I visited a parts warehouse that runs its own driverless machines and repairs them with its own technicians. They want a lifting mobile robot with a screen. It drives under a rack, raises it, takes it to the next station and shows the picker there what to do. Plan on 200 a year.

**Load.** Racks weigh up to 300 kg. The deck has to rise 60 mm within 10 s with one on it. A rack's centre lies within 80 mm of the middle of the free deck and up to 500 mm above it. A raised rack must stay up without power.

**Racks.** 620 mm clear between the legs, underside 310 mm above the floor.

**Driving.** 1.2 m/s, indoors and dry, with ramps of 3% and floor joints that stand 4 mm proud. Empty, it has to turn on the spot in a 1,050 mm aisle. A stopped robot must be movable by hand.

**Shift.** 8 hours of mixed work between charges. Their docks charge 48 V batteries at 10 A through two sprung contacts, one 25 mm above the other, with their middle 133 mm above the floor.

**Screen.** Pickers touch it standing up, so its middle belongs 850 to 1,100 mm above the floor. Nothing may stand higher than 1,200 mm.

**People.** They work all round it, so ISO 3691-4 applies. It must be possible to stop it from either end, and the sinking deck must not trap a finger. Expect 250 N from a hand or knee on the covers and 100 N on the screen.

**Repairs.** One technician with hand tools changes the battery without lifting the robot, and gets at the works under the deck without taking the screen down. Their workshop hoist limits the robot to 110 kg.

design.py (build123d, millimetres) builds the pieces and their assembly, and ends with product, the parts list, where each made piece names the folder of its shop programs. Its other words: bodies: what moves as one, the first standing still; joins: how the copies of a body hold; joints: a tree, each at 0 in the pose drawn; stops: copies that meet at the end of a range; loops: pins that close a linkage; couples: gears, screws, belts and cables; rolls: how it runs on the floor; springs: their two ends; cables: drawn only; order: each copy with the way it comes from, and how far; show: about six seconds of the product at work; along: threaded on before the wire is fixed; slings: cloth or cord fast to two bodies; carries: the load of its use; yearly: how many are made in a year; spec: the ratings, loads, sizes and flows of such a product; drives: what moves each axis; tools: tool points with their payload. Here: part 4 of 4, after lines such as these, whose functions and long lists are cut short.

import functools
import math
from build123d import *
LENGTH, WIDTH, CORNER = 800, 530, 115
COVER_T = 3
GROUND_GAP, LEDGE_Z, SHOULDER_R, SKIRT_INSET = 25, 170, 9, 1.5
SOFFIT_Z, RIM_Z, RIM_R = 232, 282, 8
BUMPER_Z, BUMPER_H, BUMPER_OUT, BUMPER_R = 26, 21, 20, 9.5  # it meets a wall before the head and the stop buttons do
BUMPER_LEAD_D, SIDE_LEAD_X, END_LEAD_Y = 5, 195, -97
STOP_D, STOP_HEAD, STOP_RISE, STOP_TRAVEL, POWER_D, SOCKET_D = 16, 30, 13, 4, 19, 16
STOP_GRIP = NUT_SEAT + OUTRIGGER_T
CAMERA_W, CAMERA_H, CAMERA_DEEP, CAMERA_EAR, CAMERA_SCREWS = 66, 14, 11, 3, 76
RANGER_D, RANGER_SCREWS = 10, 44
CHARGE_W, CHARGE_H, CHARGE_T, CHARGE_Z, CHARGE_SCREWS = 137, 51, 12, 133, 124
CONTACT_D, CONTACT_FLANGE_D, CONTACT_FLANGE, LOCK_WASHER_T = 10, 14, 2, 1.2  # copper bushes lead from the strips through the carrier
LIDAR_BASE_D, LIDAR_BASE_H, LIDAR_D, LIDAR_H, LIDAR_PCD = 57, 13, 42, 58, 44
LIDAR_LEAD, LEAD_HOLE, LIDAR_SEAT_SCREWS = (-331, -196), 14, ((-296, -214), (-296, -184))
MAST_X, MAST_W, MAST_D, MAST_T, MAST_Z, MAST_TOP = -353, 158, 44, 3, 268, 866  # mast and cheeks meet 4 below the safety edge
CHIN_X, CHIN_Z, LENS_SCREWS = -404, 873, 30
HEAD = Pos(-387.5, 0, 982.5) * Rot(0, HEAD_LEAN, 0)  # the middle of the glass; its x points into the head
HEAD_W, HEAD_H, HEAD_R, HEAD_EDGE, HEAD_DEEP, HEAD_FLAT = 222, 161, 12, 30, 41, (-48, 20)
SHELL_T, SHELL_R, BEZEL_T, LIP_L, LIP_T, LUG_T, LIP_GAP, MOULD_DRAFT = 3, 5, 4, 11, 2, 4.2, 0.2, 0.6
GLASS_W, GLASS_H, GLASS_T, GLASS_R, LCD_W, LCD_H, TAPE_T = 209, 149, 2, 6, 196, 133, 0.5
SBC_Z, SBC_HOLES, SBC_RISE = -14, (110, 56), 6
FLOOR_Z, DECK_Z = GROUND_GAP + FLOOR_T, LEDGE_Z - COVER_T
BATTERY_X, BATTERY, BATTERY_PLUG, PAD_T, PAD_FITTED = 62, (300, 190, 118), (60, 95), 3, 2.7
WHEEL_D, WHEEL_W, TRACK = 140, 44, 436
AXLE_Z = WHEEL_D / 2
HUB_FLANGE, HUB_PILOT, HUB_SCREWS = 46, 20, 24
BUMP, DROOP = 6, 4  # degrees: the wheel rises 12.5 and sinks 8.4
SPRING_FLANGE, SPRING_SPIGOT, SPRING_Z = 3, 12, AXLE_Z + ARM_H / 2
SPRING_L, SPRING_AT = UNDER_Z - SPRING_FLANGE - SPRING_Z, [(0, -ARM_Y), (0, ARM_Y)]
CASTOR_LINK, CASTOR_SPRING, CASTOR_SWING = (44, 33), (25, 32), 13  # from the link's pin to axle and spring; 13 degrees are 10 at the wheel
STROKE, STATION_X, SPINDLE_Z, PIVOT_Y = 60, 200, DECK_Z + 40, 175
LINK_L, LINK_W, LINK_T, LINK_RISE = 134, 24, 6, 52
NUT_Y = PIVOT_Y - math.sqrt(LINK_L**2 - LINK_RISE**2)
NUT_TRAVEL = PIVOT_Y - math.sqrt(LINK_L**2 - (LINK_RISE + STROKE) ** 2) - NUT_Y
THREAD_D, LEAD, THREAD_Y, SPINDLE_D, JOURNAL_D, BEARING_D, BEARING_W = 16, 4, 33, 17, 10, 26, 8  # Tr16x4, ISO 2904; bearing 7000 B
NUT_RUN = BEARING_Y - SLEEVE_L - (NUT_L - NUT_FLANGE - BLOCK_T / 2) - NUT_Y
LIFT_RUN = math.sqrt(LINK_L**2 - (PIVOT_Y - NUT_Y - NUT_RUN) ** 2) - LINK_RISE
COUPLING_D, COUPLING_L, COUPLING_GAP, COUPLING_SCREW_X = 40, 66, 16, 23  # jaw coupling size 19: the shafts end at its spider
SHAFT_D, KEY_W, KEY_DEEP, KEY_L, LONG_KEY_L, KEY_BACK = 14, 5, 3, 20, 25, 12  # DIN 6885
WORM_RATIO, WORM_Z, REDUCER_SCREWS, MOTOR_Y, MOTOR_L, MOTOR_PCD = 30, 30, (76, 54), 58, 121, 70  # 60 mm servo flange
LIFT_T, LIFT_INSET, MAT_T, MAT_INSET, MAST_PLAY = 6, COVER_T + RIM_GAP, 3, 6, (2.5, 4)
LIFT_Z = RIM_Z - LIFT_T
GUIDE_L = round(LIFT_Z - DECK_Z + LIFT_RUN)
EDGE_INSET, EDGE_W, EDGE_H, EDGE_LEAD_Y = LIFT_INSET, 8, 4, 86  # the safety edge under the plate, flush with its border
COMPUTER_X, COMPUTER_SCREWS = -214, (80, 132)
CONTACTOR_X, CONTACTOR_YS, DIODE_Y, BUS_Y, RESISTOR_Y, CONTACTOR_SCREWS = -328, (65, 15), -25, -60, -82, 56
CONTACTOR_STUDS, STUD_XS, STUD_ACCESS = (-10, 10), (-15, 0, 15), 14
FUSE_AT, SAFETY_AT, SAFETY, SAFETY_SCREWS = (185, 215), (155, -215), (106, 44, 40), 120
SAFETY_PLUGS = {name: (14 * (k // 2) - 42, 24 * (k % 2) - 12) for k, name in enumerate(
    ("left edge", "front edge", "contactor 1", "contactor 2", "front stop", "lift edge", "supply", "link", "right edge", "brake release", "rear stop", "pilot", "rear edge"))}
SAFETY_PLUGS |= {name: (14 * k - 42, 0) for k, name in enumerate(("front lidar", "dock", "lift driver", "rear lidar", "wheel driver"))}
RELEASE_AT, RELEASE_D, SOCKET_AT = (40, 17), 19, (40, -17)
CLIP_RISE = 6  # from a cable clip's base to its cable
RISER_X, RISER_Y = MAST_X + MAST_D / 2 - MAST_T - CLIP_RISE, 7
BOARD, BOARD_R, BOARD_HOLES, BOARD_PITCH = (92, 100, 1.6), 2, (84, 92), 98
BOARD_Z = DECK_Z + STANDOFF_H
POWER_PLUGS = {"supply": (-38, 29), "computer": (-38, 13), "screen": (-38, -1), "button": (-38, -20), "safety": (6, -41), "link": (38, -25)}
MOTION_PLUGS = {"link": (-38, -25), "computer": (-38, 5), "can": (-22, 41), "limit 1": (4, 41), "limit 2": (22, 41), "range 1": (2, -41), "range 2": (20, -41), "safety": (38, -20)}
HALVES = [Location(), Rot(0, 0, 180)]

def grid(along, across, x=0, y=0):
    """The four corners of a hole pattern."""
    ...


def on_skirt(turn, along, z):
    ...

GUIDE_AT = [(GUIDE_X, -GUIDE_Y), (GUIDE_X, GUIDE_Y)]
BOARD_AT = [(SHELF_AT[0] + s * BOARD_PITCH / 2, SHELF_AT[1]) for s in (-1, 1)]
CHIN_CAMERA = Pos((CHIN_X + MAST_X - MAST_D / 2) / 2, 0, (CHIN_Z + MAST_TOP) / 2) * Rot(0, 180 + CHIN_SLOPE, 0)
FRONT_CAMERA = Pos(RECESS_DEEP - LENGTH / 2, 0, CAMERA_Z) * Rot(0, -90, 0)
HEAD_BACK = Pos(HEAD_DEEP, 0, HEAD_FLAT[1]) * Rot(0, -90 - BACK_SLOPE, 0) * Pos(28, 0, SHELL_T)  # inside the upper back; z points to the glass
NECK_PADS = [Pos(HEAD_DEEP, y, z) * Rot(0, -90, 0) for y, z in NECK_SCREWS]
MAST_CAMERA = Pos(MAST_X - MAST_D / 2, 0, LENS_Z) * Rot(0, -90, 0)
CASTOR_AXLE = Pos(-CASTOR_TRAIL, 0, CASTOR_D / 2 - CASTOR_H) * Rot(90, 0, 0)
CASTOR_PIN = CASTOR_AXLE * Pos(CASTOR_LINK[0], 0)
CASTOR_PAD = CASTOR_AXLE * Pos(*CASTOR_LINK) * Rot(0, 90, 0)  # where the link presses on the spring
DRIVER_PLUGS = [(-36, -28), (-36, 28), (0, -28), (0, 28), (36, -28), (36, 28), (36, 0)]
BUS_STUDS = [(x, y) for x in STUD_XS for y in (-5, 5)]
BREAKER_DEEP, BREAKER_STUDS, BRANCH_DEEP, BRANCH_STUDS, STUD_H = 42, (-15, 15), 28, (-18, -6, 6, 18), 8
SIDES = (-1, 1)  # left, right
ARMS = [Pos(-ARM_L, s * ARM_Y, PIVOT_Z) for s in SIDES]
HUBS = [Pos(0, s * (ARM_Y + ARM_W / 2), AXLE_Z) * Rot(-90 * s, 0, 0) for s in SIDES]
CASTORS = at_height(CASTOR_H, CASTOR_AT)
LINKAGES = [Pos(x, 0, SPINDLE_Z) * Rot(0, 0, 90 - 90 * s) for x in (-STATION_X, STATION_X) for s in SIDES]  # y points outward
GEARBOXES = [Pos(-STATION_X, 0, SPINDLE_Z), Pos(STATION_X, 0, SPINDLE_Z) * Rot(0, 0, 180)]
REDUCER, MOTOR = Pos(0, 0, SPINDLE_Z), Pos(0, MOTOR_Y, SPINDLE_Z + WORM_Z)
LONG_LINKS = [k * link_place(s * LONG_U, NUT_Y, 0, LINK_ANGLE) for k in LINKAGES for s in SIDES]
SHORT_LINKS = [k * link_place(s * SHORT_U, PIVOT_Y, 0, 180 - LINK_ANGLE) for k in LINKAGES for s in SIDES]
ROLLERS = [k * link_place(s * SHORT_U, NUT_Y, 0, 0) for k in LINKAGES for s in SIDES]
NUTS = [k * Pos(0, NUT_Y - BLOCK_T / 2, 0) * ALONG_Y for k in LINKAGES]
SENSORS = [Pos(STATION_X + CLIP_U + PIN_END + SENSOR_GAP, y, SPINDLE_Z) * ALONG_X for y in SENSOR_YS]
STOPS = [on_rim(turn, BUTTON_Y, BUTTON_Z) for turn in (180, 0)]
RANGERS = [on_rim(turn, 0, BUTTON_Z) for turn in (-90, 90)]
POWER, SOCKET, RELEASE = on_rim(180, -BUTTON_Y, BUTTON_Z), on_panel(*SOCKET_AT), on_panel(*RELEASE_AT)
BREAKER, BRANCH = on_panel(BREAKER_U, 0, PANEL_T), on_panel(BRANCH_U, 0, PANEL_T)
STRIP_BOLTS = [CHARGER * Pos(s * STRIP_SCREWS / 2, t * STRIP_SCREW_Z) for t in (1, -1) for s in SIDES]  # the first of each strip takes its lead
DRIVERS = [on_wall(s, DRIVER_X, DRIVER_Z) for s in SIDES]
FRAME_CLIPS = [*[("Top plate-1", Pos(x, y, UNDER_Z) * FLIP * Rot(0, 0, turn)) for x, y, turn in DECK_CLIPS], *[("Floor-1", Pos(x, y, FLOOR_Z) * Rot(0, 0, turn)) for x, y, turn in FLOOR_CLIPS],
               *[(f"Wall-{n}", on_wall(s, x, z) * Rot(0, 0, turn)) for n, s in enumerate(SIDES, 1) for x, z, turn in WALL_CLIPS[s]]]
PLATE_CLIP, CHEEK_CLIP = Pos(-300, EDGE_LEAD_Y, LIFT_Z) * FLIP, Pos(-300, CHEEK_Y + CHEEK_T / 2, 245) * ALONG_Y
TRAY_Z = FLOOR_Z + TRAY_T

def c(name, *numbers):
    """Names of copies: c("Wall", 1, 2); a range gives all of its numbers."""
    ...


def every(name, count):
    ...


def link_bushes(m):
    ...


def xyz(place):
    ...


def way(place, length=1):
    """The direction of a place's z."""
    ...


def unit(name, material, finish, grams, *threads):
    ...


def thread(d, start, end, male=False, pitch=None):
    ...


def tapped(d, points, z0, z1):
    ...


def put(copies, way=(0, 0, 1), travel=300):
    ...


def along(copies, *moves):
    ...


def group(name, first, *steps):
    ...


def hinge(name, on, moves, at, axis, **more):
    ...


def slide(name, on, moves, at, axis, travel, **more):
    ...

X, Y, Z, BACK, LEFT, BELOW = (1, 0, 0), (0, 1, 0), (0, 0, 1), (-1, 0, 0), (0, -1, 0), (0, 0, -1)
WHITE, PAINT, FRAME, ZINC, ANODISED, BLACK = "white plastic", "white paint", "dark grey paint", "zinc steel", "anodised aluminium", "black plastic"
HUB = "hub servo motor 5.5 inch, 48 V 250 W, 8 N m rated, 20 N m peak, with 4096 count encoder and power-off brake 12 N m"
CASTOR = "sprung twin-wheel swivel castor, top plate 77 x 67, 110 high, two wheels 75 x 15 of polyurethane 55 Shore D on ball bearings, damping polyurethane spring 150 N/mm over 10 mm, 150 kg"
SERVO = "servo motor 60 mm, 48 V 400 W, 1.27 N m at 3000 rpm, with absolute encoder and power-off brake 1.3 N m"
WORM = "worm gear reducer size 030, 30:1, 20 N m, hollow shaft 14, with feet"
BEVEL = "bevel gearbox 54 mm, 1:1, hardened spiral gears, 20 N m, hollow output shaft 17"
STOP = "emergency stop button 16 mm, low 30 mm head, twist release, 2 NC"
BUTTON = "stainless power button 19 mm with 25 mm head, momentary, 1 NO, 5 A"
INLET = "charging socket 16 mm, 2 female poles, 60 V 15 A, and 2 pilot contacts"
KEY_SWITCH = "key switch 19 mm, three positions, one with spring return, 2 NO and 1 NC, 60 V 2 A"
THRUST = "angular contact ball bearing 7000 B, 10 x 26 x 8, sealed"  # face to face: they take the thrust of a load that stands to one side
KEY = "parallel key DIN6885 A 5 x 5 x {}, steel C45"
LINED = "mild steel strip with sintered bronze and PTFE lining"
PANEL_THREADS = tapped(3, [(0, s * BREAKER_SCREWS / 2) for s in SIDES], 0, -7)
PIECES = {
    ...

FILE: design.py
    **{name: {"bought": "ISO7380 M4x10", "finish": PAINT} for name in ("Mast screw", "Door screw")},
    "Blanking screw": {"bought": "ISO7380 M4x6", "finish": PAINT},
    **{name: {"bought": "ISO10642 M3x8", "finish": PAINT} for name in ("Range sensor screw", "Neck screw", "Bezel screw", "Ledge screw")},
    "Strip screw": {"bought": "ISO10642 M5x25", "finish": "blackened steel"},
    "Strip washer": unit("spring lock washer M5, DIN 127 B, 5.1 x 9.2 x 1.2", ZINC, ZINC, 0.4),
    "Carrier screw": {"bought": "ISO10642 M4x16", "finish": "blackened steel"}, "Carrier corner screw": {"bought": "ISO10642 M3x16", "finish": "blackened steel"},
    "Lidar seat screw": {"bought": "ISO7380 M4x8", "finish": "blackened steel"},
    "Castor plate": unit(CASTOR, ZINC, ZINC, 180), "Castor fork": unit(CASTOR, ZINC, ZINC, 340), "Castor link": unit(CASTOR, ZINC, ZINC, 130),
    "Castor spring": unit(CASTOR, "polyurethane", BLACK, 17), "Castor wheel": unit(CASTOR, "polyurethane", BLACK, 90),
    "Hub motor stator": unit(HUB, "steel", "grey steel", 1700, *tapped(6, grid(HUB_SCREWS, HUB_SCREWS), 0, 13)),
    "Hub motor rotor": unit(HUB, "aluminium", "black paint", 1200), "Tyre": unit(HUB, "polyurethane", "black rubber", 250),
    "Nut circlip": unit("shaft circlip DIN 471 25 x 1.2, groove 23.9 x 1.3", "spring steel", "blackened steel", 1.8),
    "Arm bush": unit("dry plain bearing with collar, PTFE lined, bore 25, outside 28, 16.5 long", LINED, "tin-plated steel", 19.4),
    "Link bush": unit("dry plain bearing with collar, PTFE lined, bore 12, outside 14, 7 long", LINED, "tin-plated steel", 3.35),
    "Worm reducer case": unit(WORM, "aluminium", "blue paint", 750, *[thread(5, (x, MOTOR_Y, z), (x, MOTOR_Y - 8, z)) for x, z in grid(MOTOR_PCD / 2**0.5, MOTOR_PCD / 2**0.5, 0, WORM_Z)]),
    "Worm reducer worm": unit(WORM, "steel", "bright steel", 200), "Worm reducer wheel": unit(WORM, "bronze", "bronze", 250),
    "Lift motor stator": unit(SERVO, "aluminium", "black paint", 1200), "Lift motor rotor": unit(SERVO, "steel", "bright steel", 400),
    "Bevel gearbox case": unit(BEVEL, "aluminium", "aluminium", 480), "Bevel gearbox input": unit(BEVEL, "steel", "bright steel", 95), "Bevel gearbox quill": unit(BEVEL, "steel", "bright steel", 110),
    "Coupling": unit("jaw coupling size 19, 40 x 66, spider 64 Shore D, bores 14 with keyways, 21 N m", "aluminium", "aluminium", 180,
                     *tapped(5, [(s * COUPLING_SCREW_X, 0) for s in SIDES], COUPLING_D / 2, 9)),
    "Spindle bearing inner": unit(THRUST, "bearing steel", "bright steel", 6), "Spindle bearing outer": unit(THRUST, "bearing steel", "bright steel", 13),
    "Coupling key": unit(KEY.format(KEY_L), "steel C45", "bright steel", 2.9),
    "Reducer key": unit(KEY.format(LONG_KEY_L), "steel C45", "bright steel", 4.7), "Spindle key": unit(KEY.format(LONG_KEY_L), "steel C45", "bright steel", 4.7),
    "Guide bush": unit("long flanged linear ball bush LMF20LUU, 1400 N", "bearing steel", "bright steel", 260),
    "Limit sensor": unit("inductive proximity switch M8 x 1, NPN open collector, 12 V, range 2 mm", "brass", "nickel", 12, thread(8, (0, 0, 0), (0, 0, 32), True, 1)),
    "Battery": unit("lithium iron phosphate battery 48 V 20 Ah, 960 Wh, with protection board, thermistor and CAN", "steel", "blue paint", 9200),
    "Navigation computer": unit("fanless navigation computer 12 V 14 W, 3 Ethernet with 12 V out, USB, serial", "aluminium", "black paint", 650),
    "Contactor": unit("sealed DC contactor 48 V 50 A with mirror contact, suppressed coil 12 V 3 W", "PBT-GF30", BLACK, 120),
    "Fuse": unit("bolt-down fuse 58 V 40 A in its holder", "PA6-GF30", BLACK, 35),
    "Branch fuses": unit("panel holder with lid for two separate blade fuses 58 V, 15 A and 5 A", "PA6-GF30", BLACK, 35, *PANEL_THREADS),
    "Charge diode": unit("twin ideal-diode module 80 V, 2 x 20 A, common cathode, with a contact that signals a live inlet", "aluminium", BLACK, 50),
    "Brake resistor": unit("aluminium-housed brake resistor 5 ohm, 1000 J a stop", "aluminium", ANODISED, 45),
    "Safety controller": unit("safety controller 12 V 5 W, PL d, with five 8k2 edge inputs, two OSSD pairs, twelve contact and signal inputs, three encoder inputs for safe speed and direction, "
                              "five safe outputs, three complementary output pairs for the lidars' fields, and four open-collector status outputs", "PC", "yellow plastic", 260),
    "Brake release switch": unit(KEY_SWITCH, "zinc", "nickel", 45, thread(RELEASE_D, (0, 0, 0), (0, 0, -14), True, 1)),
    "Brake release nut": unit(KEY_SWITCH, "brass", "nickel", 4, thread(RELEASE_D, (0, 0, 0), (0, 0, 3), pitch=1)),
    "Return bus bar": unit("bus bar with 6 studs on an insulating foot, 100 A", "brass", "nickel", 60),
    "Main switch": unit("rocker main switch and breaker 80 V DC 40 A", "PA6-GF30", BLACK, 65, *PANEL_THREADS),
    "Wheel driver": unit("two-axis servo driver 48 V, 2 x 15 A, with inrush limiter, brake chopper, safe torque off, safe brake outputs with a release feed, encoder outputs and CAN", "aluminium", "black paint", 400),
    "Lift driver": unit("servo driver 48 V 20 A, with inrush limiter, brake output, inputs that allow lowering and that raise, encoder output and CAN", "aluminium", "black paint", 350),
    "Ring terminal": unit("insulated cable lug for an M5 stud, 4 mm2", "copper", "yellow plastic", 2),
    "Lidar": unit("safety lidar scanner to IEC 61496, 270 degrees, 25 m, 905 nm, switched protective fields to 3 m, two OSSD outputs, 12 V 3 W", "PC", BLACK, 170,
                  *tapped(3, [(LIDAR_PCD / 2 * math.cos(a), -LIDAR_PCD / 2 * math.sin(a)) for a in map(math.radians, (15, 135, 255))], 0, 7)),
    **{name: unit(f"self-adhesive tie mount 12.5 x 12.5 with its cable tie, closed to {d}", "PA6", BLACK, 0.7) for name, d in (("Motor cable clip", 6), ("Cable clip", 4), ("Edge lead clip", 2.5))},
    "Grommet": unit("push-in cable grommet for a 14 hole, bore 10", "rubber EPDM", "black rubber", 1),
    "End bumper": unit("safety edge 21 x 19, switching within 3, 2 wires with plug, 8k2, self-adhesive, bent to a U", "rubber EPDM", "black rubber", 190),
    "Side bumper": unit("safety edge 21 x 19 x 569, switching within 3, 2 wires with plug, 8k2, self-adhesive", "rubber EPDM", "black rubber", 160),
    "Lift edge": unit("miniature safety edge, section 8 by 4, 2 wires with plug, 8k2, self-adhesive, laid as a ring with mitred corners at the notch", "rubber EPDM", "black rubber", 80),
    "Bellows": unit("pleated lift-table bellows, closed 37, open 140, with self-adhesive hook-and-loop on both frames", "polyester cloth", "black cloth", 220),
    "Charging socket": unit(INLET, "zinc", "nickel", 14, thread(SOCKET_D, (0, 0, 0), (0, 0, -16), True, 1)),
    "Charging socket nut": unit(INLET, "brass", "nickel", 3, thread(SOCKET_D, (0, 0, 0), (0, 0, 3), pitch=1)),
    "Emergency stop body": unit(STOP, "PA6", BLACK, 10, thread(STOP_D, (0, 0, 0), (0, 0, -12), True, 1)), "Emergency stop head": unit(STOP, "PA6", "#e03c0c plastic", 6),
    "Emergency stop nut": unit(STOP, "PA6", "grey plastic", 1.5, thread(STOP_D, (0, 0, -STOP_GRIP), (0, 0, -STOP_GRIP - 4), pitch=1)),
    "Power button": unit(BUTTON, "stainless steel 304", "grey steel", 33, thread(POWER_D, (0, 0, 0), (0, 0, -16), True, 1)),
    "Power button nut": unit(BUTTON, "brass", "nickel", 5, thread(POWER_D, (0, 0, 0), (0, 0, 3), pitch=1)),
    "Side range sensor": unit("time-of-flight range sensor 5 V 0.2 W", "ABS", BLACK, 10, *tapped(3, [(0, s * RANGER_SCREWS / 2) for s in SIDES], -COVER_T, -COVER_T - 7)),
    "Depth camera": unit("depth camera 79 x 63 degrees, USB 5 V 1.5 W", "aluminium", BLACK, 25),
    "Mast camera": unit("colour camera, USB 5 V 1 W", "ABS", BLACK, 15, *tapped(3, [(0, s * LENS_SCREWS / 2) for s in SIDES], -SHELL_T, -SHELL_T - 7)),
    "Touch display": unit("touch display 9 inch with cover glass, 12 V 4 W", "glass", "#4e4e52 plastic", 330),
    "Display tape": unit("double-sided acrylic foam tape 0.5, die-cut to the display", "foam", "black rubber", 1.5),
    "Screen computer": unit("screen computer module 12 V 6 W, with Wi-Fi, USB hub and amplifier", "FR4", "green", 95),
    "Speaker": unit("flat speaker with self-adhesive rim, 36 across, 8 ohm, 1 W", ZINC, BLACK, 9),
    "Antenna": unit("self-adhesive Wi-Fi antenna 42 x 12", "PET", BLACK, 1),
}

HANDS, CORNERS, STATIONS = ("left", "right"), ("front left", "front right", "rear left", "rear right"), ("front", "rear")
TWINS = ("castor wheel", "twin castor wheel")
LIFT_NUTS = ["Left nut-1", "Right nut-1", "Left nut-2", "Right nut-2"]
LIFT_AXIS = "front left nut"
BODIES = {
    "frame": ["Floor-1"],
    "lift plate": ["Lift plate-1", "Mat-1", "Lift edge-1", "Edge lead clip-1", *every("Lift plate screw", 20), *[k for name in ("Cross beam", "Lift rib", "Guide post") for k in every(name, 2)],
                   *every("Upper pin", 4), *c("Link clip", range(25, 33))],
    "lift shaft": ["Lift shaft-1", "Reducer key-1", "Worm reducer wheel-1", *every("Coupling", 2), *every("Coupling screw", 4), *every("Coupling key", 2), *every("Bevel gearbox input", 2)],
    "lift rotor": ["Lift motor rotor-1", "Worm reducer worm-1"],
}
JOINTS = [slide("lift", "frame", "lift plate", (*GUIDE_AT[0], DECK_Z), Z, LIFT_RUN), hinge("lift shaft", "frame", "lift shaft", xyz(REDUCER), X), hinge("lift rotor", "frame", "lift rotor", xyz(MOTOR), Y)]
COUPLES = [{"follows": "front spindle", "drive": LIFT_AXIS, "ratio": 360 / LEAD, "between": ["Lift spindle-1", "Left nut-1"], "left": True},
           {"follows": "lift shaft", "drive": "front spindle", "ratio": 1, "between": ["Bevel gearbox input-1", "Bevel gearbox quill-1"], "unit": True},
           {"follows": "rear spindle", "drive": "lift shaft", "ratio": 1, "between": ["Bevel gearbox quill-2", "Bevel gearbox input-2"], "unit": True},
           {"follows": "lift rotor", "drive": "lift shaft", "ratio": WORM_RATIO, "between": ["Worm reducer worm-1", "Worm reducer wheel-1"], "unit": True}]
STOPPED = [{"joint": "lift", "at": 0, "between": ["Cross beam-1", "Lift buffer-1"]}, {"joint": LIFT_AXIS, "at": round(NUT_RUN, 2), "between": ["Left nut-1", "Stop sleeve-1"]}]
LOOPS, SPRINGS = [], []
DECK_BUFFERS = [k for name in ("Bump buffer", "Strap buffer") for k in every(name, 2)]
JOINS = [
    *[[wall, plate, "weld"] for wall in every("Wall", 2) for plate in ("Floor-1", "Top plate-1")],  # MAG, stitched from outside
    *[[f"Castor arch-{k + 1}", other, "weld"] for k in range(4) for other in (f"Wall-{k % 2 + 1}", "Top plate-1")],  # on the outside of the legs
    *[[lug, "Floor-1", "weld"] for lug in every("Door lug", 2)],
    *[[f"Mast cheek-{n}", f"Mast foot-{n}", "weld"] for n in (1, 2)],
    *[[dowel, "Top plate-1", "press"] for dowel in every("Seat dowel", 4)],
    ["Motor cable clip-1", "Top plate-1", "glue"], ["Motor cable clip-2", "Wall-1", "glue"],  # clips, buffers and safety edges are self-adhesive
    *[[f"Cable clip-{n}", seat, "glue"] for n, seat in enumerate([seat for seat, _ in FRAME_CLIPS] + ["Mast-1"] * 2, 1)],
    *[[grommet, "Top plate-1", "press"] for grommet in every("Grommet", 2)],
    *[[nut, "Floor-1", "press"] for nut in every("Strap nut", 2) + every("Floor nut", 4)],  # clinched into the sheet
    *[[nut, "Service panel-1", "press"] for nut in every("Panel nut", 3)],
    *[[pad, "Top plate-1", "glue"] for pad in DECK_BUFFERS], *[[pad, "Floor-1", "glue"] for pad in every("Droop buffer", 2)],
    ["Lift edge-1", "Lift plate-1", "glue"], ["Edge lead clip-1", "Lift plate-1", "glue"], ["Edge lead clip-2", "Mast cheek-2", "glue"],
    *[["Bellows-1", seat, "glue"] for seat in ("Lift plate-1", *every("Outrigger", 10), *every("Stop bracket", 2))],
    *[[shim, "Head holder-1", "glue"] for shim in every("Neck shim", 2)],
    *[[f"Battery buffer-{k + 1}", f"Wall-{k // 2 + 1}", "glue"] for k in range(4)],
    *[[post, "Board shelf-1", "press"] for post in every("Stand-off", 8)],
    ["Chin-1", "Neck-1", "weld"], ["Head holder-1", "Neck-1", "weld"],  # TIG
    *[[post, "Chin-1", "press"] for post in every("Camera stand-off", 2)],
    *[[insert, "Head bezel-1", "press"] for insert in every("Bezel insert", 4)],  # knurled and set with heat
    *[[part, "Head shell-1", "glue"] for part in ("Speaker-1", *every("Antenna", 2))],
    ["Touch display-1", "Display tape-1", "glue"], ["Display tape-1", "Head bezel-1", "glue"], ["Camera pane-1", "Mast-1", "glue"], ["Camera bezel-1", "Front rim-1", "glue"],  # foam tape
    ["Mat-1", "Lift plate-1", "glue"],  # removable tape: for service it is rolled up against the mast
    ["Battery pad-1", "Battery strap-1", "glue"],
]
SKIRTS, BUMPERS = {"Front skirt-1": (1, 2), "Rear skirt-1": (), "Side skirt-1": (3, 4), "Service skirt-1": (5, 6)}, every("End bumper", 2) + every("Side bumper", 2)  # with their blocks
for bumper, (skirt, blocks) in zip(BUMPERS, SKIRTS.items()):
    JOINS += [[bumper, skirt, "glue"], *[j for n in blocks for j in ([f"Skirt block-{n}", skirt, "glue"], [f"Skirt insert-{n}", f"Skirt block-{n}", "press"])]]
for k, (hand, s) in enumerate(zip(HANDS, SIDES)):
    n, arm_name, two, four = k + 1, f"Suspension arm-{k + 1}", range(2 * k + 1, 2 * k + 3), range(4 * k + 1, 4 * k + 5)
    BODIES[f"{hand} arm"] = [arm_name, f"Hub motor stator-{n}", *c("Arm bush", two), *c("Hub screw", four)]
    BODIES[f"{hand} wheel"] = [f"Hub motor rotor-{n}", f"Tyre-{n}"]
    BODIES[f"{STATIONS[k]} spindle"] = [f"Lift spindle-{n}", f"Spindle key-{n}", f"Bevel gearbox quill-{n}", *c("Spindle bearing inner", 2 * n - 1, 2 * n)]
    BODIES[f"{STATIONS[k]} stop button"] = [f"Emergency stop head-{n}"]
    JOINTS += [hinge(f"{hand} suspension", "frame", f"{hand} arm", xyz(ARMS[k]), LEFT, range=[-DROOP, BUMP], holds_by="load"),
               hinge(f"{hand} wheel", f"{hand} arm", f"{hand} wheel", (0, s * TRACK / 2, AXLE_Z), Y),
               hinge(f"{STATIONS[k]} spindle", "frame", f"{STATIONS[k]} spindle", xyz(GEARBOXES[k]), LEFT),
               slide(f"{STATIONS[k]} stop button", "frame", f"{STATIONS[k]} stop button", xyz(STOPS[k]), way(STOPS[k], -1), STOP_TRAVEL)]
    STOPPED += [{"joint": f"{hand} suspension", "at": BUMP, "between": [arm_name, f"Bump buffer-{n}"]}, {"joint": f"{hand} suspension", "at": -DROOP, "between": [arm_name, f"Droop buffer-{n}"]}]
    JOINS += [[bush, arm_name, "press"] for bush in c("Arm bush", two)]
    SPRINGS += [{"copy": f"Suspension spring-{n}", "from": ["frame", [*SPRING_AT[k], SPRING_Z + SPRING_L]], "to": [f"{hand} arm", [*SPRING_AT[k], SPRING_Z]]}]
for k, (corner, place) in enumerate(zip(CORNERS, LINKAGES)):
    n, pair = k + 1, (2 * k + 1, 2 * k + 2)
    BODIES[f"{corner} fork"], BODIES[f"{corner} castor link"], BODIES[f"{corner} castor wheel"] = [f"Castor fork-{n}", f"Castor spring-{n}"], [f"Castor link-{n}"], [f"Castor wheel-{n}"]
    BODIES[f"{corner} twin castor wheel"] = [f"Castor wheel-{n + 4}"]
    SPRINGS += [{"copy": f"Castor spring-{n}", "from": [f"{corner} fork", xyz(CASTORS[k] * CASTOR_PAD * Pos(0, 0, CASTOR_SPRING[1]))], "to": [f"{corner} castor link", xyz(CASTORS[k] * CASTOR_PAD)]}]
    BODIES[f"{corner} nut"] = [f"Nut block-{n}", LIFT_NUTS[k], f"Nut set screw-{n}", f"Nut circlip-{n}", *c("Link clip", *pair)]
    BODIES[f"{corner} long links"] = [*c("Long link", *pair), f"Middle pin-{n}", *c("Link bush", range(6 * k + 1, 6 * k + 7)), *c("Link clip", *[8 + m for m in pair])]
    JOINTS += [hinge(f"{corner} swivel", "frame", f"{corner} fork", xyz(CASTORS[k]), Z),
               hinge(f"{corner} castor link", f"{corner} fork", f"{corner} castor link", xyz(CASTORS[k] * CASTOR_PIN), Y, range=[0, CASTOR_SWING]),
               *[hinge(f"{corner} {wheel}", f"{corner} castor link", f"{corner} {wheel}", xyz(CASTORS[k] * CASTOR_AXLE), Y) for wheel in TWINS],
               slide(f"{corner} nut", "frame", f"{corner} nut", xyz(place * Pos(0, NUT_Y, 0)), way(NUTS[k]), NUT_RUN),
               hinge(f"{corner} long links", f"{corner} nut", f"{corner} long links", xyz(place * Pos(0, NUT_Y, 0)), X)]
    COUPLES += [{"follows": f"{corner} nut", "drive": f"{STATIONS[k // 2]} spindle", "ratio": LEAD / 360, "between": [LIFT_NUTS[k], f"Lift spindle-{k // 2 + 1}"], "left": k % 2 == 0}] if k else []
    LOOPS += [{"between": [f"{corner} long links", "lift plate"], "at": xyz(place * Pos(0, PIVOT_Y, LINK_RISE)), "axis": X}]
    JOINS += [[f"Nut circlip-{n}", LIFT_NUTS[k], "snap"], [f"Stop sleeve-{n}", f"Pivot seat-{n}", "press"], [f"Lift buffer-{n}", f"Pivot seat-{n}", "glue"],
              [f"Spindle bearing inner-{n}", f"Lift spindle-{k // 2 + 1}", "press"], [f"Spindle bearing outer-{n}", f"Pivot seat-{n}", "press"]]
    for m in pair:
        bushes = link_bushes(m)
        BODIES[f"short link {m}"] = [f"Short link-{m}", *bushes["Short link"]]
        BODIES[f"roller {m}"] = [f"Roller-{m}", *bushes["Roller"]]
        JOINTS += [hinge(f"short link {m}", "frame", f"short link {m}", xyz(SHORT_LINKS[m - 1]), X), hinge(f"roller {m}", f"{corner} nut", f"roller {m}", xyz(ROLLERS[m - 1]), X)]
        LOOPS += [{"between": [f"short link {m}", f"{corner} long links"], "at": xyz(SHORT_LINKS[m - 1] * Pos(LINK_L / 2, 0)), "axis": X}]
        JOINS += [*[[bush, f"{name}-{m}", "press"] for name in bushes for bush in bushes[name]],
                  *[[f"Link clip-{8 * row + m}", f"{pin}-{n}", "snap"] for row, pin in enumerate(("Nut block", "Middle pin", "Lower pin", "Upper pin"))]]


def frame_steps():
    steps = [{"put": ["Floor-1"]}, put(every("Wall", 2)), put(every("Castor arch", 4) + every("Door lug", 2)), put("Top plate-1"),
             put(every("Seat dowel", 4)), put(every("Grommet", 2), BELOW, 15), put(every("Strap nut", 2) + every("Floor nut", 4), BELOW, 20)]
    steps += [put(["Motor cable clip-1", *DECK_BUFFERS], BELOW, 20), put(every("Droop buffer", 2), Z, 20), put("Motor cable clip-2", LEFT), *[put(f"Cable clip-{n}", way(p), 20) for n, (_, p) in enumerate(FRAME_CLIPS, 1)]]
    steps += [put("Pivot shaft-1", LEFT, 500), along("Keeper-1", (0, 0, 5), (0, -200, 0)), put(every("Keeper screw", 2), LEFT)]
    for n, out in ((1, LEFT), (2, Y)):
        steps += [group(f"drive {n}", f"Suspension arm-{n}", put(f"Arm bush-{2 * n - 1}", LEFT, 30), put(f"Arm bush-{2 * n}", Y, 30),
                        put([f"Hub motor stator-{n}", f"Hub motor rotor-{n}", f"Tyre-{n}"], out, 30), put(c("Hub screw", range(4 * n - 3, 4 * n + 1)), [-v for v in out], 70),
                        put(f"Suspension spring-{n}", Z, 20), put(f"Spring seat-{n}", Z, 20)),  # a strap holds the spring down until its seat is screwed on
                  put(f"@drive {n}", out), put(f"Pivot washer-{n}", out), put(f"Pivot screw-{n}", out), put(f"Spring seat screw-{n}")]
    steps += [put([f"Castor {part}-{n}" for part in ("plate", "fork", "link", "spring")] + c("Castor wheel", n, n + 4), BELOW) for n in range(1, 5)]
    return steps + [put(every("Castor screw", 16), BELOW)]


def lift_steps():
    steps = []
    for n in (1, 2):
        station = [put(f"Spindle key-{n}", Z, 20), put([f"Bevel gearbox {part}-{n}" for part in ("case", "input", "quill")], Y, 200)]
        for k, out in ((2 * n - 1, LEFT), (2 * n, Y)):
            inward = [-v for v in out]
            steps += [group(f"nut {k}", f"Nut block-{k}", put(LIFT_NUTS[k - 1], inward, 40), put(f"Nut circlip-{k}", out, 20)),
                      group(f"seat {k}", f"Pivot seat-{k}", put(f"Lift buffer-{k}", Z, 20), put([f"Spindle bearing inner-{k}", f"Spindle bearing outer-{k}"], inward, 20), put(f"Stop sleeve-{k}", inward, 20))]
            station += [{**put(f"@nut {k}", out, 130), "lead": out[1] * LEAD, "at": xyz(NUTS[k - 1])}, put(f"@seat {k}", out, 30)]
        steps += [group(f"station {n}", f"Lift spindle-{n}", *station)]
    steps += [group("lift drive", "Lift shaft-1", put("Reducer key-1", Z, 20), put([f"Worm reducer {part}-1" for part in ("case", "worm", "wheel")], X, 200), put(every("Coupling key", 2), Z, 20),
                    put("Coupling-1", BACK, 50), put("Coupling-2", X, 50), put(["Lift motor stator-1", "Lift motor rotor-1"], Y, 50), put(every("Motor screw", 4), Y, 140),
                    put("@station 1", BACK, 50), put("@station 2", X, 50), put(every("Coupling screw", 4), Z, 20)),
              put([*every("Gearbox shim", 2), "Reducer shim-1"]), put(every("Roller rail", 4)), put(every("Rail screw", 12)), put("@lift drive"),
              put(every("Seat screw", 8)), put(every("Gearbox screw", 8)), put(every("Reducer screw", 4))]  # the spindles centre the gearboxes before these are tightened
    steps += [put(every("Nut set screw", 4)), along(every("Lower pin", 4), (80, 0, 0), (0, 0, 150))]  # once the nuts are set to the gauge
    for n in (1, 2):
        steps += [group(f"beam {n}", f"Cross beam-{n}", put(c("Upper pin", 2 * n - 1, 2 * n), X, 70)), put(f"@beam {n}")]
    for name in ("Long link", "Short link", "Roller"):  # bushed on the bench; in the robot they only slide on
        for m in range(1, 9):
            inward = way(LONG_LINKS[m - 1], -1)
            pin = [put(f"Middle pin-{(m + 1) // 2}", inward, 30)] if name == "Long link" and m % 2 else []
            steps += [group(f"{name.lower()} {m}", f"{name}-{m}", put(link_bushes(m)[name], inward, 15), *pin), along(f"@{name.lower()} {m}", way(LONG_LINKS[m - 1], 80 if pin else 22), (0, 0, 150))]
    steps += [put(every("Link clip", 32)[8 * row:8 * row + 8], Z, 20) for row in range(4)]
    steps += [put(every("Guide bush", 2)),
              group("sensors", "Sensor bracket-1", put(every("Limit sensor", 2), X, 60), put(c("Sensor nut", 1, 2), X, 40), put(c("Sensor nut", 3, 4), BACK, 40)), put("@sensors"), put(every("Bracket screw", 2))]
    return steps


def electric_steps():
    steps = [put("Wheel driver-1", LEFT), put(c("Driver screw", range(1, 5)), LEFT), put("Lift driver-1", Y), put(c("Driver screw", range(5, 9)), Y),
             along("Fuse-1", (0, 0, 5), (0, 150, 0)), along("Safety controller-1", (0, 0, 5), (0, -150, 0)), put(every("Floor screw", 4)),
             group("panel", "Service panel-1", put(every("Panel nut", 3), BELOW, 20), put(["Main switch-1", "Branch fuses-1"], LEFT, 80), put(every("Switch screw", 4), Y, 20),
                   put(["Brake release switch-1", "Charging socket-1"], Y, 50), put(["Brake release nut-1", "Charging socket nut-1"], LEFT, 80)),
             put("@panel", Y), put(every("Panel screw", 3)),
             group("charging plate", "Charging carrier-1", put(every("Charging strip", 2), BACK, 20), put(every("Strip screw", 4), BACK, 30), put(every("Contact bush", 4), X, 30),
                   put(every("Ring terminal", 2), X, 20), put(every("Strip washer", 4), X, 20), put(every("Strip nut", 4), X, 20)),
             group("tray", "Power tray-1", put(["Navigation computer-1", "Charge diode-1", "Brake resistor-1", "Return bus bar-1", *every("Contactor", 2)]), put(every("Unit screw", 14)),
                   put("@charging plate", BACK, 30), put(every("Carrier screw", 2) + every("Carrier corner screw", 4), BACK, 30)),
             put("@tray", BACK, 320), put(every("Tray screw", 4), BELOW),
             put(c("Battery buffer", 1, 2), Y, 30), put(c("Battery buffer", 3, 4), LEFT, 30),
             group("pack", "Battery strap-1", put("Battery pad-1", BELOW, 150), put("Battery-1", BELOW, 150)), put("@pack", X, 550), put(every("Strap screw", 2)),
             group("shelf", "Board shelf-1", put(every("Stand-off", 8), BELOW, 20)), put("@shelf"), put(every("Shelf screw", 4)), put(["Power board-1", "Motion board-1"]), put(every("Board screw", 8))]
    for n in (1, 2):
        steps += [group(f"lidar {n}", f"Lidar seat-{n}", put(f"Lidar-{n}", Z, 20), put(c("Lidar screw", range(3 * n - 2, 3 * n + 1)), BELOW, 20)), put(f"@lidar {n}")]
    return steps + [put(every("Lidar seat screw", 4))]

def mast_steps():
    feet = [group(f"mast foot {n}", f"Mast foot-{n}", put(f"Mast cheek-{n}", Z, 20)) for n in (1, 2)]
    return [*feet, group("mast", "Mast-1", put("@mast foot 1", BELOW), put("@mast foot 2", BELOW),
                         put(c("Mast screw", range(1, 9)) + c("Blanking screw", range(1, 5)), LEFT), put(c("Mast screw", range(9, 17)) + c("Blanking screw", range(5, 9)), Y)),
            put("@mast"), put(every("Mast foot screw", 8)), along("Edge lead clip-2", (0, 10, 0), (0, 0, 150))]


def rim_steps(rim, screws, out):
    return [along(rim, (0, 0, -0.3), [200 * v for v in out]), *[along(c(name, screws), (0, 0, -15), [150 * v for v in out]) for name in ("Rim washer", "Rim screw")]]


def cover_steps():
    steps = [put(every("Waist", 2)), put(every("Waist screw", 10)), *mast_steps(),
             put(every("Outrigger", 10) + every("Stop bracket", 2)), put(every("Outrigger screw", 10) + every("Stop bracket screw", 4))]
    steps += [group("bezel", "Camera bezel-1", put("Depth camera-1", X, 20), put(c("Camera screw", 1, 2), X, 20)),
              group("front rim", "Front rim-1", put("@bezel", X, 130), put("Power button-1", way(POWER), 50), put("Power button nut-1", way(POWER, -1), 50)),
              *rim_steps("@front rim", range(11, 13), BACK), *rim_steps("Rear rim-1", range(5, 7), X)]
    for n, p in enumerate(STOPS, 1):
        steps += [put([f"Emergency stop body-{n}", f"Emergency stop head-{n}"], way(p), 50), along(f"Emergency stop nut-{n}", way(p, -32), (0, 0, 50))]
    for k, ((skirt, blocks), out) in enumerate(zip(SKIRTS.items(), (BACK, X, LEFT, Y))):
        fitted = [put(c("Skirt block", *blocks), [-v for v in out], 130), put(c("Skirt insert", *blocks), BELOW, 20)] if blocks else []
        steps += [group(f"skirt {k + 1}", skirt, *fitted, put(BUMPERS[k], out, 150)), put(f"@skirt {k + 1}", out, 200)]
    return steps + [put(every("Skirt screw", 6), BELOW), put(every("Door screw", 2), X), along(every("Ledge screw", 2), (0, 0, 15), (-150, 0, 0))]


def top_steps():
    glass = way(HEAD * NECK_PADS[0])
    sides = [group(f"side rim {n}", f"Side rim-{n}", put(f"Side range sensor-{n}", way(p, -1), 90), put(c("Range sensor screw", 2 * n - 1, 2 * n), way(p), 20)) for n, p in enumerate(RANGERS, 1)]
    washered = [group(f"guide screw {n}", f"Guide bush screw-{n}", put(f"Guide bush washer-{n}", BELOW, 20)) for n in range(1, 9)]
    return [put("Bellows-1", Z, 700),
            group("lift plate", "Lift plate-1", put([*every("Lift rib", 2), *every("Guide post", 2), "Lift edge-1", "Edge lead clip-1"], BELOW, 20), put(c("Lift plate screw", range(9, 21)), Z, 30)),
            along("@lift plate", (0, 0, GUIDE_L + 10), (LENGTH, 0, 0)), put(c("Lift plate screw", range(1, 9))), *washered, *[put(f"@guide screw {n}") for n in range(1, 9)],
            *sides, *rim_steps("@side rim 1", range(1, 5), LEFT), *rim_steps("@side rim 2", range(7, 11), Y),  # tightened with gauge strips in the gap to the plate
            put("Mat-1", Z, 700),
            along("Mast camera-1", (4, 0, 0), (0, 0, 100)), put(every("Mast camera screw", 2), BACK, 20), along(c("Cable clip", len(FRAME_CLIPS) + 1, len(FRAME_CLIPS) + 2), (-3, 0, 0), (0, 0, 60)),
            group("chin", "Chin-1", put(every("Camera stand-off", 2), way(CHIN_CAMERA), 20)),
            group("neck", "Neck-1", put("Head holder-1", BACK, 100), put("@chin", BACK, 60), put("Depth camera-2", way(CHIN_CAMERA, -1), 150), put(every("Chin camera screw", 2), way(CHIN_CAMERA, -1), 150),
                  put("Neck shim-1", LEFT, 20), put("Neck shim-2", Y, 20)),
            put("@neck"), put(c("Neck screw", range(1, 5)), LEFT), put(c("Neck screw", range(5, 9)), Y), put("Camera pane-1", BACK),
            group("head", "Head shell-1", along("Speaker-1", way(HEAD * HEAD_BACK, 5), [60 * v for v in glass]), put(every("Antenna", 2), glass, 60)),
            put("@head", glass), put("Head plate-1", glass), put(every("Head screw", 4), glass), put("Screen computer-1", glass), put(every("Computer screw", 4), glass),
            group("screen", "Head bezel-1", put(c("Bezel insert", 1, 2), LEFT, 20), put(c("Bezel insert", 3, 4), Y, 20), put("Display tape-1", glass, 20), put("Touch display-1", glass, 20)),
            put("@screen", glass), put(c("Bezel screw", 1, 2), LEFT), put(c("Bezel screw", 3, 4), Y)]


# ---- Cables
# 48 V: battery, 40 A fuse, main switch; no load is tapped ahead of the switch. From there through a 5 A fuse to the power board (1.4 A) and the key switch,
#   and through two contactors in series to the wheel driver (2 x 15 A peak) and the lift driver (20 A peak). All returns meet on the bus bar. The 4 mm wires are 4 mm2.
# The wheel driver's chopper holds the drivers' bus under 57 V with the brake resistor (650 W); the power board cuts itself off above 60 V.
# Charging, at 10 A: strips and socket each through a diode, then a 15 A fuse, to the battery's side of the main switch. So both inlets are dead,
#   the switch isolates a docked robot too, and the battery charges with it off.
# 12 V, 2 x 2.5 A from the power board: one rail for the navigation computer and, through it, the lidars (1.7 A); one for the screen, the safety controller with the coils, and the motion board (1.9 A).
# 5 V, 0.5 A on the motion board for the range sensors; the cameras take 5 V from USB.
# Hub motors: windings, brake and encoder in one cable each, from the wheel driver. Lift motor: windings with brake, and encoder, from the lift driver.
# No stop depends on a computer or on the motion board. Either stop button (two channels) or any bumper makes the safety controller open both contactors:
#   the drivers lose their supply and the brakes close. It reads their mirror contacts, and doesn't restart on a welded one.
# It reads both wheels' encoders and chooses the lidars' protective field by speed and direction: 0.45 m to 0.3 m/s, 0.9 m to 0.6 m/s, 2.6 m to 1.2 m/s.
#   These stop 400 kg on the brakes alone, down a 5% slope, after 0.2 s. Where a field is muted, at the dock and under a rack, it allows 0.15 m/s.
# A field that is entered, too much speed, a missing watchdog pulse, a live inlet, the socket's pilot or the key switch takes the wheels' torque off and closes their brakes;
#   if the wheels don't slow down, the contactors open.
# The lift edge stops the wheels in the same way and takes away the lift's leave to lower, but the contactors stay closed and the deck rises off what it has caught.
#   They open if it sinks 1 mm further.
# The motion board asks for a restart, passes on the navigation computer's watchdog pulse, reads the safety controller's state and the limit sensors, and leads the drivers and the battery over CAN.
# The key switch, turned left, feeds both wheel brakes (0.5 A) past the contactors, so that a stopped robot can be pushed. Held right, with both stop buttons out, it closes the contactors
#   with wheels and lowering locked, and raises the deck. The robot shuts down with a tenth of its charge left for these.
# The power button switches the power board on, and the motion board holds it on. A short press resets a stop; a long one shuts the computers down and lets go of every 12 V rail.
# The leads that pass a suspension arm lie along the wall or in a bundle on the floor, under the pivot shaft: clear of the arm, its hub motor's loop and the guide post.
# Clips hold the moving and the hanging cables and the long runs; plugs, lugs and the ties that bundle the rest are left out


def spot(place, x=0, y=0, z=0):
    return (place * Pos(x, y, z)).position


def cable(d, colour, start, moves, end, *further, on="frame"):
    """moves: one straight run a word, to that x, y or z; a bare letter runs to the end's. The first run lies on the body named in on."""
    corners, end = [Vector(start)], Vector(end)
    for word in moves.split():
        k, point = "xyz".index(word[0]), list(corners[-1])
        point[k] = float(word[1:]) if word[1:] else list(end)[k]
        corners.append(Vector(point))
    corners = [*corners[:-1 if moves else None], end, *map(Vector, further)]
    runs = [b - a for a, b in zip(corners, corners[1:])]
    through = [(corners[0], runs[0].normalized())]
    for corner, before, after in zip(corners[1:], runs, runs[1:]):
        u, v = before.normalized(), after.normalized()
        half = math.radians(u.get_angle(v)) / 2
        if half > 0.01:
            reach = BEND * d * math.tan(half)
            through += [(corner - u * reach, u), (corner + (v - u).normalized() * BEND * d * (1 / math.cos(half) - 1), (u + v).normalized()), (corner + v * reach, v)]
    if on != "frame":  # the first bend hangs free, and follows the arm
        del through[2:4]
    through.append((corners[-1], runs[-1].normalized()))
    return {"d": d, "finish": f"{colour} rubber", "through": [[on if k < 2 else "frame", [round(c, 2) for c in p], [round(c, 3) for c in t]] for k, (p, t) in enumerate(through)]}


def board_plug(board, name, x=0):
    plugs = (POWER_PLUGS, MOTION_PLUGS)[board]
    return spot(Pos(*BOARD_AT[board], BOARD_Z + BOARD[2]), plugs[name][0] + x, plugs[name][1])


def battery_pin(z):
    return BATTERY_X + BATTERY[0] / 2 + 12, BATTERY_PLUG[0], FLOOR_Z + BATTERY_PLUG[1] + z


def contactor(n, stud, y=0):
    return CONTACTOR_X + CONTACTOR_STUDS[stud], CONTACTOR_YS[n] + y, TRAY_Z + 56


def coil(n):
    return CONTACTOR_X + 20, CONTACTOR_YS[n], TRAY_Z + 28


def fuse(x):
    return FUSE_AT[0] + x, FUSE_AT[1], FLOOR_Z + 26


def diode(n):
    return CONTACTOR_X + STUD_XS[n], DIODE_Y, TRAY_Z + 26


def safety(name):
    return spot(Pos(*SAFETY_AT, FLOOR_Z), *SAFETY_PLUGS[name], SAFETY[2] + 6)


def strip_lug(n):
    return spot(STRIP_BOLTS[n], 21, 0, -CHARGE_T - CONTACT_FLANGE - 3.2)


def branch(n, x=0):
    return spot(BRANCH, x, BRANCH_STUDS[n], -BRANCH_DEEP - STUD_H)


def bus(n):
    return CONTACTOR_X + BUS_STUDS[n][0], BUS_Y + BUS_STUDS[n][1], TRAY_Z + 26


def main_switch(n, x=0):
    return spot(BREAKER, x, BREAKER_STUDS[n], -BREAKER_DEEP - STUD_H)


def driver(n, plug, x=0):
    return spot(DRIVERS[n], DRIVER_PLUGS[plug][0] + x, DRIVER_PLUGS[plug][1], 36)


def lidar(n, x):
    return spot(HALVES[n], LIDAR_LEAD[0] + x, LIDAR_LEAD[1], LEDGE_Z)


def computer(n):
    return COMPUTER_X - 36, 18 * n - 45, TRAY_Z + 44


def up_the_mast(y):
    """From inside the mast, through the neck, into a socket of the screen computer."""
    return (RISER_X, y, MAST_TOP + 20), spot(HEAD, SOCKET_DEEP, y, SBC_Z - 45), spot(HEAD, SOCKET_DEEP, y, SBC_Z - 32)


def from_the_plate(fixed):
    """The lift edge's lead runs under the plate to its clip, then hangs in a loop that opens as the plate rises."""
    x, y, z = xyz(PLATE_CLIP * Pos(0, 0, CLIP_RISE))
    under = [(MAST_X + MAST_D / 2 + MAST_PLAY[0] + EDGE_W, y, LIFT_Z - EDGE_H / 2), (x - 4, y, z), (x + 4, y, z)]
    bight, turn = (x + EDGE_LOOP, y, (z + EDGE_FOOT[2]) / 2), (z - EDGE_FOOT[2]) / 2
    under.append((bight[0] - turn, y, z))
    back = ["frame", [bight[0] - turn, y, EDGE_FOOT[2]], list(BACK)]
    return {**fixed, "through": [*[["lift plate", list(p), list(X)] for p in under], ["lift plate", list(bight), list(BELOW)], back, *fixed["through"]]}


BEND, SOCKET_DEEP = 3.4, HEAD_DEEP - SHELL_T - SBC_RISE - 6.4
EDGE_LOOP, EDGE_FOOT = 56, tuple(spot(CHEEK_CLIP, 4, 0, CLIP_RISE))  # the loop holds 118 of lead; at the lift's upper stop it needs 97
LEAD_Z, SBC_EDGE = BUMPER_Z + BUMPER_H / 2, HEAD * Pos(HEAD_DEEP - SHELL_T - SBC_RISE - 1.2, 0, SBC_Z + SBC_HOLES[1] / 2 + 4)
CABLES = [
    cable(6, "black", spot(HUBS[0]), "y-111 z137 x y-165 z y", driver(0, 0), on="left arm"),  # left hub motor
    cable(6, "black", spot(HUBS[1]), "y115 x75 z155 y-120 z35 x y-165 z y", driver(0, 3), on="right arm"),  # right hub motor
    cable(6, "black", spot(MOTOR, 38, 50), "x85 y65 z195 y125 z70 y170 x z y", driver(1, 2)),  # lift motor, windings and brake
    cable(4, "grey", spot(MOTOR, 38, 78), "x65 z x95 y185 x y", driver(1, 0)),  # lift motor, encoder
    cable(4, "red", battery_pin(-10), "x238 y x z", fuse(15)),  # battery to fuse
    cable(4, "black", battery_pin(0), "x238 y111 z155 x20 y x-285 z125 x z", bus(5)),  # battery to bus bar
    cable(4, "red", fuse(-15), "z y175 x y", main_switch(1, -2.5)),  # fuse to main switch
    cable(4, "red", main_switch(0, 2.5), "y185 z150 x z y", branch(1)),  # main switch to the 5 A fuse
    cable(4, "red", main_switch(0, -2.5), "y145 z155 x15 y x z", contactor(0, 1)),  # main switch to the first contactor
    cable(4, "red", contactor(0, 0), "z105 y z", contactor(1, 0)),  # first contactor to the second
    cable(4, "red", contactor(1, 1, -2.5), "z150 y-95 x65 y-130 z x105 y-160 x y", driver(0, 2, -5)),  # second contactor to wheel driver
    cable(4, "black", bus(4), "z88 y-95 x-215 y-125 x-185 z34 x100 y-155 z85 x z y", driver(0, 2, 5)),  # bus bar to wheel driver
    cable(4, "red", contactor(1, 1, 2.5), "z150 y45 x20 y115 x y155 z y", driver(1, 1, -5)),  # second contactor to lift driver
    cable(4, "black", bus(3), "z95 y-25 x-235 y140 x-105 y111 z x100 y155 x y", driver(1, 1, 5)),  # bus bar to lift driver
    cable(3.5, "white", driver(0, 1, -5), "y-160 z75 x90 y-135 x60 z34 x-195 z75 y x z", (CONTACTOR_X + 15, RESISTOR_Y, TRAY_Z + 18)),  # chopper to brake resistor, two cores
    cable(4, "red", strip_lug(0), "y z115 x z", diode(0)),  # dock strip to its diode
    cable(4, "black", strip_lug(2), "y5 x y z", bus(1)),  # dock strip to bus bar
    cable(3, "red", spot(SOCKET, 0, -3, -16), "y145 x90 y120 z34 x-200 z115 y x z", diode(1)),  # charging socket to its diode
    cable(3, "black", spot(SOCKET, 0, 3, -16), "y160 x90 y130 z34 x-205 z110 y x z", bus(2)),  # charging socket to bus bar
    cable(3, "red", diode(2), "z70 x-290 y90 x-215 y125 x-180 z34 x y200 z y", branch(3)),  # diodes to the 15 A fuse
    cable(3, "red", branch(2), "y190 z65 x z y", main_switch(1, 2.5)),  # 15 A fuse to the battery's side of the main switch
    cable(2.5, "red", branch(0, -2.5), "y195 z154 y121 x30 z180 y-45 z210 y x z", board_plug(0, "supply", -2.5)),  # 5 A fuse to the power board
    cable(2.5, "black", bus(0), "z155 y-85 x-61 y-55 z200 x y z", board_plug(0, "supply", 2.5)),  # its return
    cable(2.5, "red", branch(0, 2.5), "y205 z145 x z y", spot(RELEASE, -5, 0, -32)),  # 5 A fuse to the brake release
    cable(2.5, "red", spot(RELEASE, 0, -5, -32), "y200 x95 y110 x70 z155 y-130 x y-150 z y", driver(0, 1, 5)),  # brake release to the wheel brakes' feed
    cable(3.5, "black", board_plug(0, "computer"), "z205 y x-90 z155 x z", computer(0)),  # 12 V to the navigation computer
    cable(4, "blue", lidar(0, -2), "z150 y-232 x-195 y-111 z90 y x z", computer(1)),  # front lidar: Ethernet and 12 V
    cable(4, "blue", lidar(1, -2), "z150 y230 x95 y130 x16 y90 x z120 y z", computer(5)),  # rear lidar: Ethernet and 12 V
    cable(3, "yellow", lidar(0, 2.5), "z140 y-237 x-210 y-120 x-165 z34 x60 z110 y-141 x90 y x z", safety("front lidar")),  # front lidar: both OSSDs and the choice of field
    cable(3, "yellow", lidar(1, 2.5), "z140 y150 x279 z185 y-145 z125 y-237 x y z", safety("rear lidar")),  # rear lidar: both OSSDs and the choice of field
    cable(3, "yellow", driver(0, 6), "y x z", safety("wheel driver")),  # both wheels' encoders, torque off and brakes
    cable(3, "yellow", driver(1, 3), "y165 x78 y132 z134 x35 y111 z155 y-140 z134 x95 y x z", safety("lift driver")),  # the lift's encoder, leave to lower, and raise
    cable(2.5, "yellow", (CONTACTOR_X, DIODE_Y + 14, TRAY_Z + 15), "z120 x-270 y-88 x-220 y-115 z34 x80 z120 y x z", safety("dock")),  # a live inlet
    cable(3.5, "blue", computer(3), "z155 y35 x-295 y z240 x z", (RISER_X, RISER_Y, MAST_Z + 8), *up_the_mast(RISER_Y)),  # Ethernet to the screen computer
    cable(3.5, "black", board_plug(0, "screen"), "z210 y-40 x-90 z155 x-295 y z240 x z", (RISER_X, -RISER_Y, MAST_Z + 8), *up_the_mast(-RISER_Y)),  # 12 V to the screen computer
    cable(3, "grey", spot(FRONT_CAMERA, 0, 25, -CAMERA_DEEP), "x-295 y0 z90 y x z", computer(4)),  # front depth camera: USB
    cable(2.5, "grey", board_plug(1, "computer"), "z200 y-35 z150 x z130 y z", computer(2)),  # motion board to the navigation computer
    cable(3, "grey", board_plug(0, "link"), "z200 x z", board_plug(1, "link")),  # power board to motion board
    cable(2.5, "black", board_plug(0, "safety"), "z215 y-85 x-65 z155 x50 y-146 x130 y z135 x z", safety("supply")),  # 12 V to the safety controller
    cable(2.5, "grey", board_plug(1, "safety"), "z200 y-35 z150 x70 y-145 x z130 y z", safety("link")),  # its restart and watchdog inputs and status outputs
    cable(3, "grey", coil(0), "x-285 y-95 x-200 y-130 z34 x85 y z90 x z", safety("contactor 1")),  # first contactor's coil and mirror contact
    cable(3, "grey", coil(1), "x-285 z100 x-235 y-108 z34 x85 z115 y x z", safety("contactor 2")),  # second contactor's coil and mirror contact
    cable(3, "yellow", spot(STOPS[0], -3, 3, -33), "y-140 z237 x-290 z155 y-230 x-225 y-112 x-180 z34 x90 z105 y x z", safety("front stop")),  # front stop button, both contacts
    cable(3, "yellow", spot(STOPS[1], -3, 3, -33), "y140 z237 x280 y-152 z140 y x z", safety("rear stop")),  # rear stop button, both contacts
    cable(2.5, "yellow", spot(RELEASE, 5, 0, -32), "y145 x55 y111 z155 y-145 z125 x y z", safety("brake release")),  # the key switch's NC contact and its contact for raising
    cable(2.5, "yellow", spot(SOCKET, 4.5, 0, -16), "y230 x180 y140 x60 y111 z155 y-145 z130 x y z", safety("pilot")),  # charging socket's pilot contacts
    cable(2.5, "grey", spot(POWER, 5.5, 0, -33), "z237 x-320 z215 y66 z155 y-80 x-61 z200 y x z", board_plug(0, "button")),  # power button
    cable(2.5, "green", board_plug(1, "can"), "z200 y-35 z150 y-55 x235 y-97 z y-150 x y", driver(0, 5)),  # CAN to the wheel driver
    cable(2.5, "green", driver(0, 4), "y-150 x215 y-111 x385 z155 y111 z x215 y150 x y", driver(1, 5)),  # CAN on to the lift driver
    cable(2.5, "green", battery_pin(10), "x235 y111 x y150 z y", driver(1, 4)),  # CAN from the battery
    cable(2.5, "black", on_skirt(-90, SIDE_LEAD_X, LEAD_Z).position, "y-255 z85 x y z", safety("left edge")),  # left safety edge
    cable(2.5, "black", on_skirt(180, END_LEAD_Y, LEAD_Z).position, "x-275 z80 y-115 x-230 y-140 x-175 z34 x65 z100 x y z", safety("front edge")),  # front safety edge
    cable(2.5, "black", on_skirt(0, END_LEAD_Y, LEAD_Z).position, "x390 z85 y-115 x235 y x z", safety("rear edge")),  # rear safety edge
    cable(2.5, "black", on_skirt(90, -SIDE_LEAD_X, LEAD_Z).position, "y255 x273 z155 y140 z180 y-140 z155 y-245 x z135 y z", safety("right edge")),  # right safety edge
    from_the_plate(cable(2.5, "black", EDGE_FOOT, "x-310 z195 y-25 z135 y-90 z155 x45 y-135 z100 x y z", safety("lift edge"))),  # lift edge
    cable(2.5, "black", spot(SENSORS[0], 0, 0, 36), "x285 y-25 z155 x z200 y z", board_plug(1, "limit 1")),  # lower limit sensor
    cable(2.5, "black", spot(SENSORS[1], 0, 0, 36), "x290 y-30 z155 x z200 y z", board_plug(1, "limit 2")),  # upper limit sensor
    cable(2.5, "grey", spot(RANGERS[0], 8, 0, -COVER_T - 5), "z237 y x z", board_plug(1, "range 1")),  # left range sensor
    cable(2.5, "grey", spot(RANGERS[1], 8, 0, -COVER_T - 5), "z237 x105 y x z", board_plug(1, "range 2")),  # right range sensor
    cable(2.5, "grey", spot(MAST_CAMERA, 11, 0, -SHELL_T - 5), "", spot(MAST_CAMERA, 26, 0, -SHELL_T - 5), (RISER_X, 21, MAST_TOP - 5), *up_the_mast(21)),  # mast camera: USB
    cable(2.5, "grey", spot(CHIN_CAMERA, 0, -21, -CAMERA_DEEP), "", spot(CHIN_CAMERA, 0, -21, -CAMERA_DEEP - 8), (MAST_X - 10, -21, MAST_TOP + 36), *up_the_mast(-21)[1:]),  # chin camera: USB
    *[cable(1, "white", spot(HEAD, SOCKET_DEEP - 4, y, SBC_Z - 25), "", spot(HEAD, GLASS_T + 5, y, SBC_Z - 25)) for y in (-35, 35)],  # flat cables to the display and its touch glass
    cable(1.5, "red", spot(SBC_EDGE), "", spot(SBC_EDGE, 0, 0, 5), spot(HEAD * HEAD_BACK, -15, 0, 9), spot(HEAD * HEAD_BACK, -4, 0, 9), spot(HEAD * HEAD_BACK, 0, 0, 5.5)),  # speaker, two cores
    *[cable(1.2, "black", spot(SBC_EDGE, 0, s * 42), "", spot(SBC_EDGE, 0, s * 42, 6), spot(HEAD * HEAD_BACK, -10, s * 55, 5), spot(HEAD * HEAD_BACK, 0, s * 60, 0.6)) for s in SIDES],  # antennas
]

product = {
    "name": "Lifting mobile robot with screen",
    "yearly": 200,
    "pieces": PIECES,
    "bodies": BODIES,
    "joins": JOINS,
    "joints": JOINTS,
    "stops": STOPPED,
    "loops": LOOPS,
    "couples": COUPLES,
    "springs": SPRINGS,
    "slings": [["Bellows-1", "frame", "lift plate"]],
    "cables": CABLES,
    "rolls": {"along": BACK, "wheels": [*[[f"{hand} wheel", f"Tyre-{k + 1}"] for k, hand in enumerate(HANDS)],
                                        *[[f"{corner} {wheel}", f"Castor wheel-{4 * m + k + 1}"] for m, wheel in enumerate(TWINS) for k, corner in enumerate(CORNERS)]]},
    "drives": [
        *[{"joint": f"{hand} wheel", "by": [f"Hub motor stator-{k + 1}", f"Hub motor rotor-{k + 1}"], "rated": 8, "peak": 20, "speed": 980, "brake": True} for k, hand in enumerate(HANDS)],
        # The motor turns the worm and so drives all four nuts; the reducer's 20 N m, through the bevels at 95% and Tr16x4 at 37%, is given as their sum at one nut
        {"joint": LIFT_AXIS, "by": ["Lift motor stator-1", "Lift motor rotor-1"], "rated": 11000, "peak": 16500, "speed": 6.7, "brake": True},
    ],
    "tools": [{"on": "Mat-1", "at": [0, 0, RIM_Z + MAT_T], "payload_kg": 300}],
    "carries": [{"on": ["Mat-1"], "newtons": 2950}],
    "order": frame_steps() + lift_steps() + electric_steps() + cover_steps() + top_steps(),
    "show": [{"move": {"roll": -500}, "seconds": 1.5}, {"move": {LIFT_AXIS: round(NUT_TRAVEL, 2)}, "seconds": 1.5}, {"move": {"roll": 0}, "seconds": 1.5}, {"move": {LIFT_AXIS: 0}, "seconds": 1.5}],
    "spec": {"grams": 98000, "size": [None, None, 1060], "volts": 48, "watts": 110, "run_hours": 8},
}
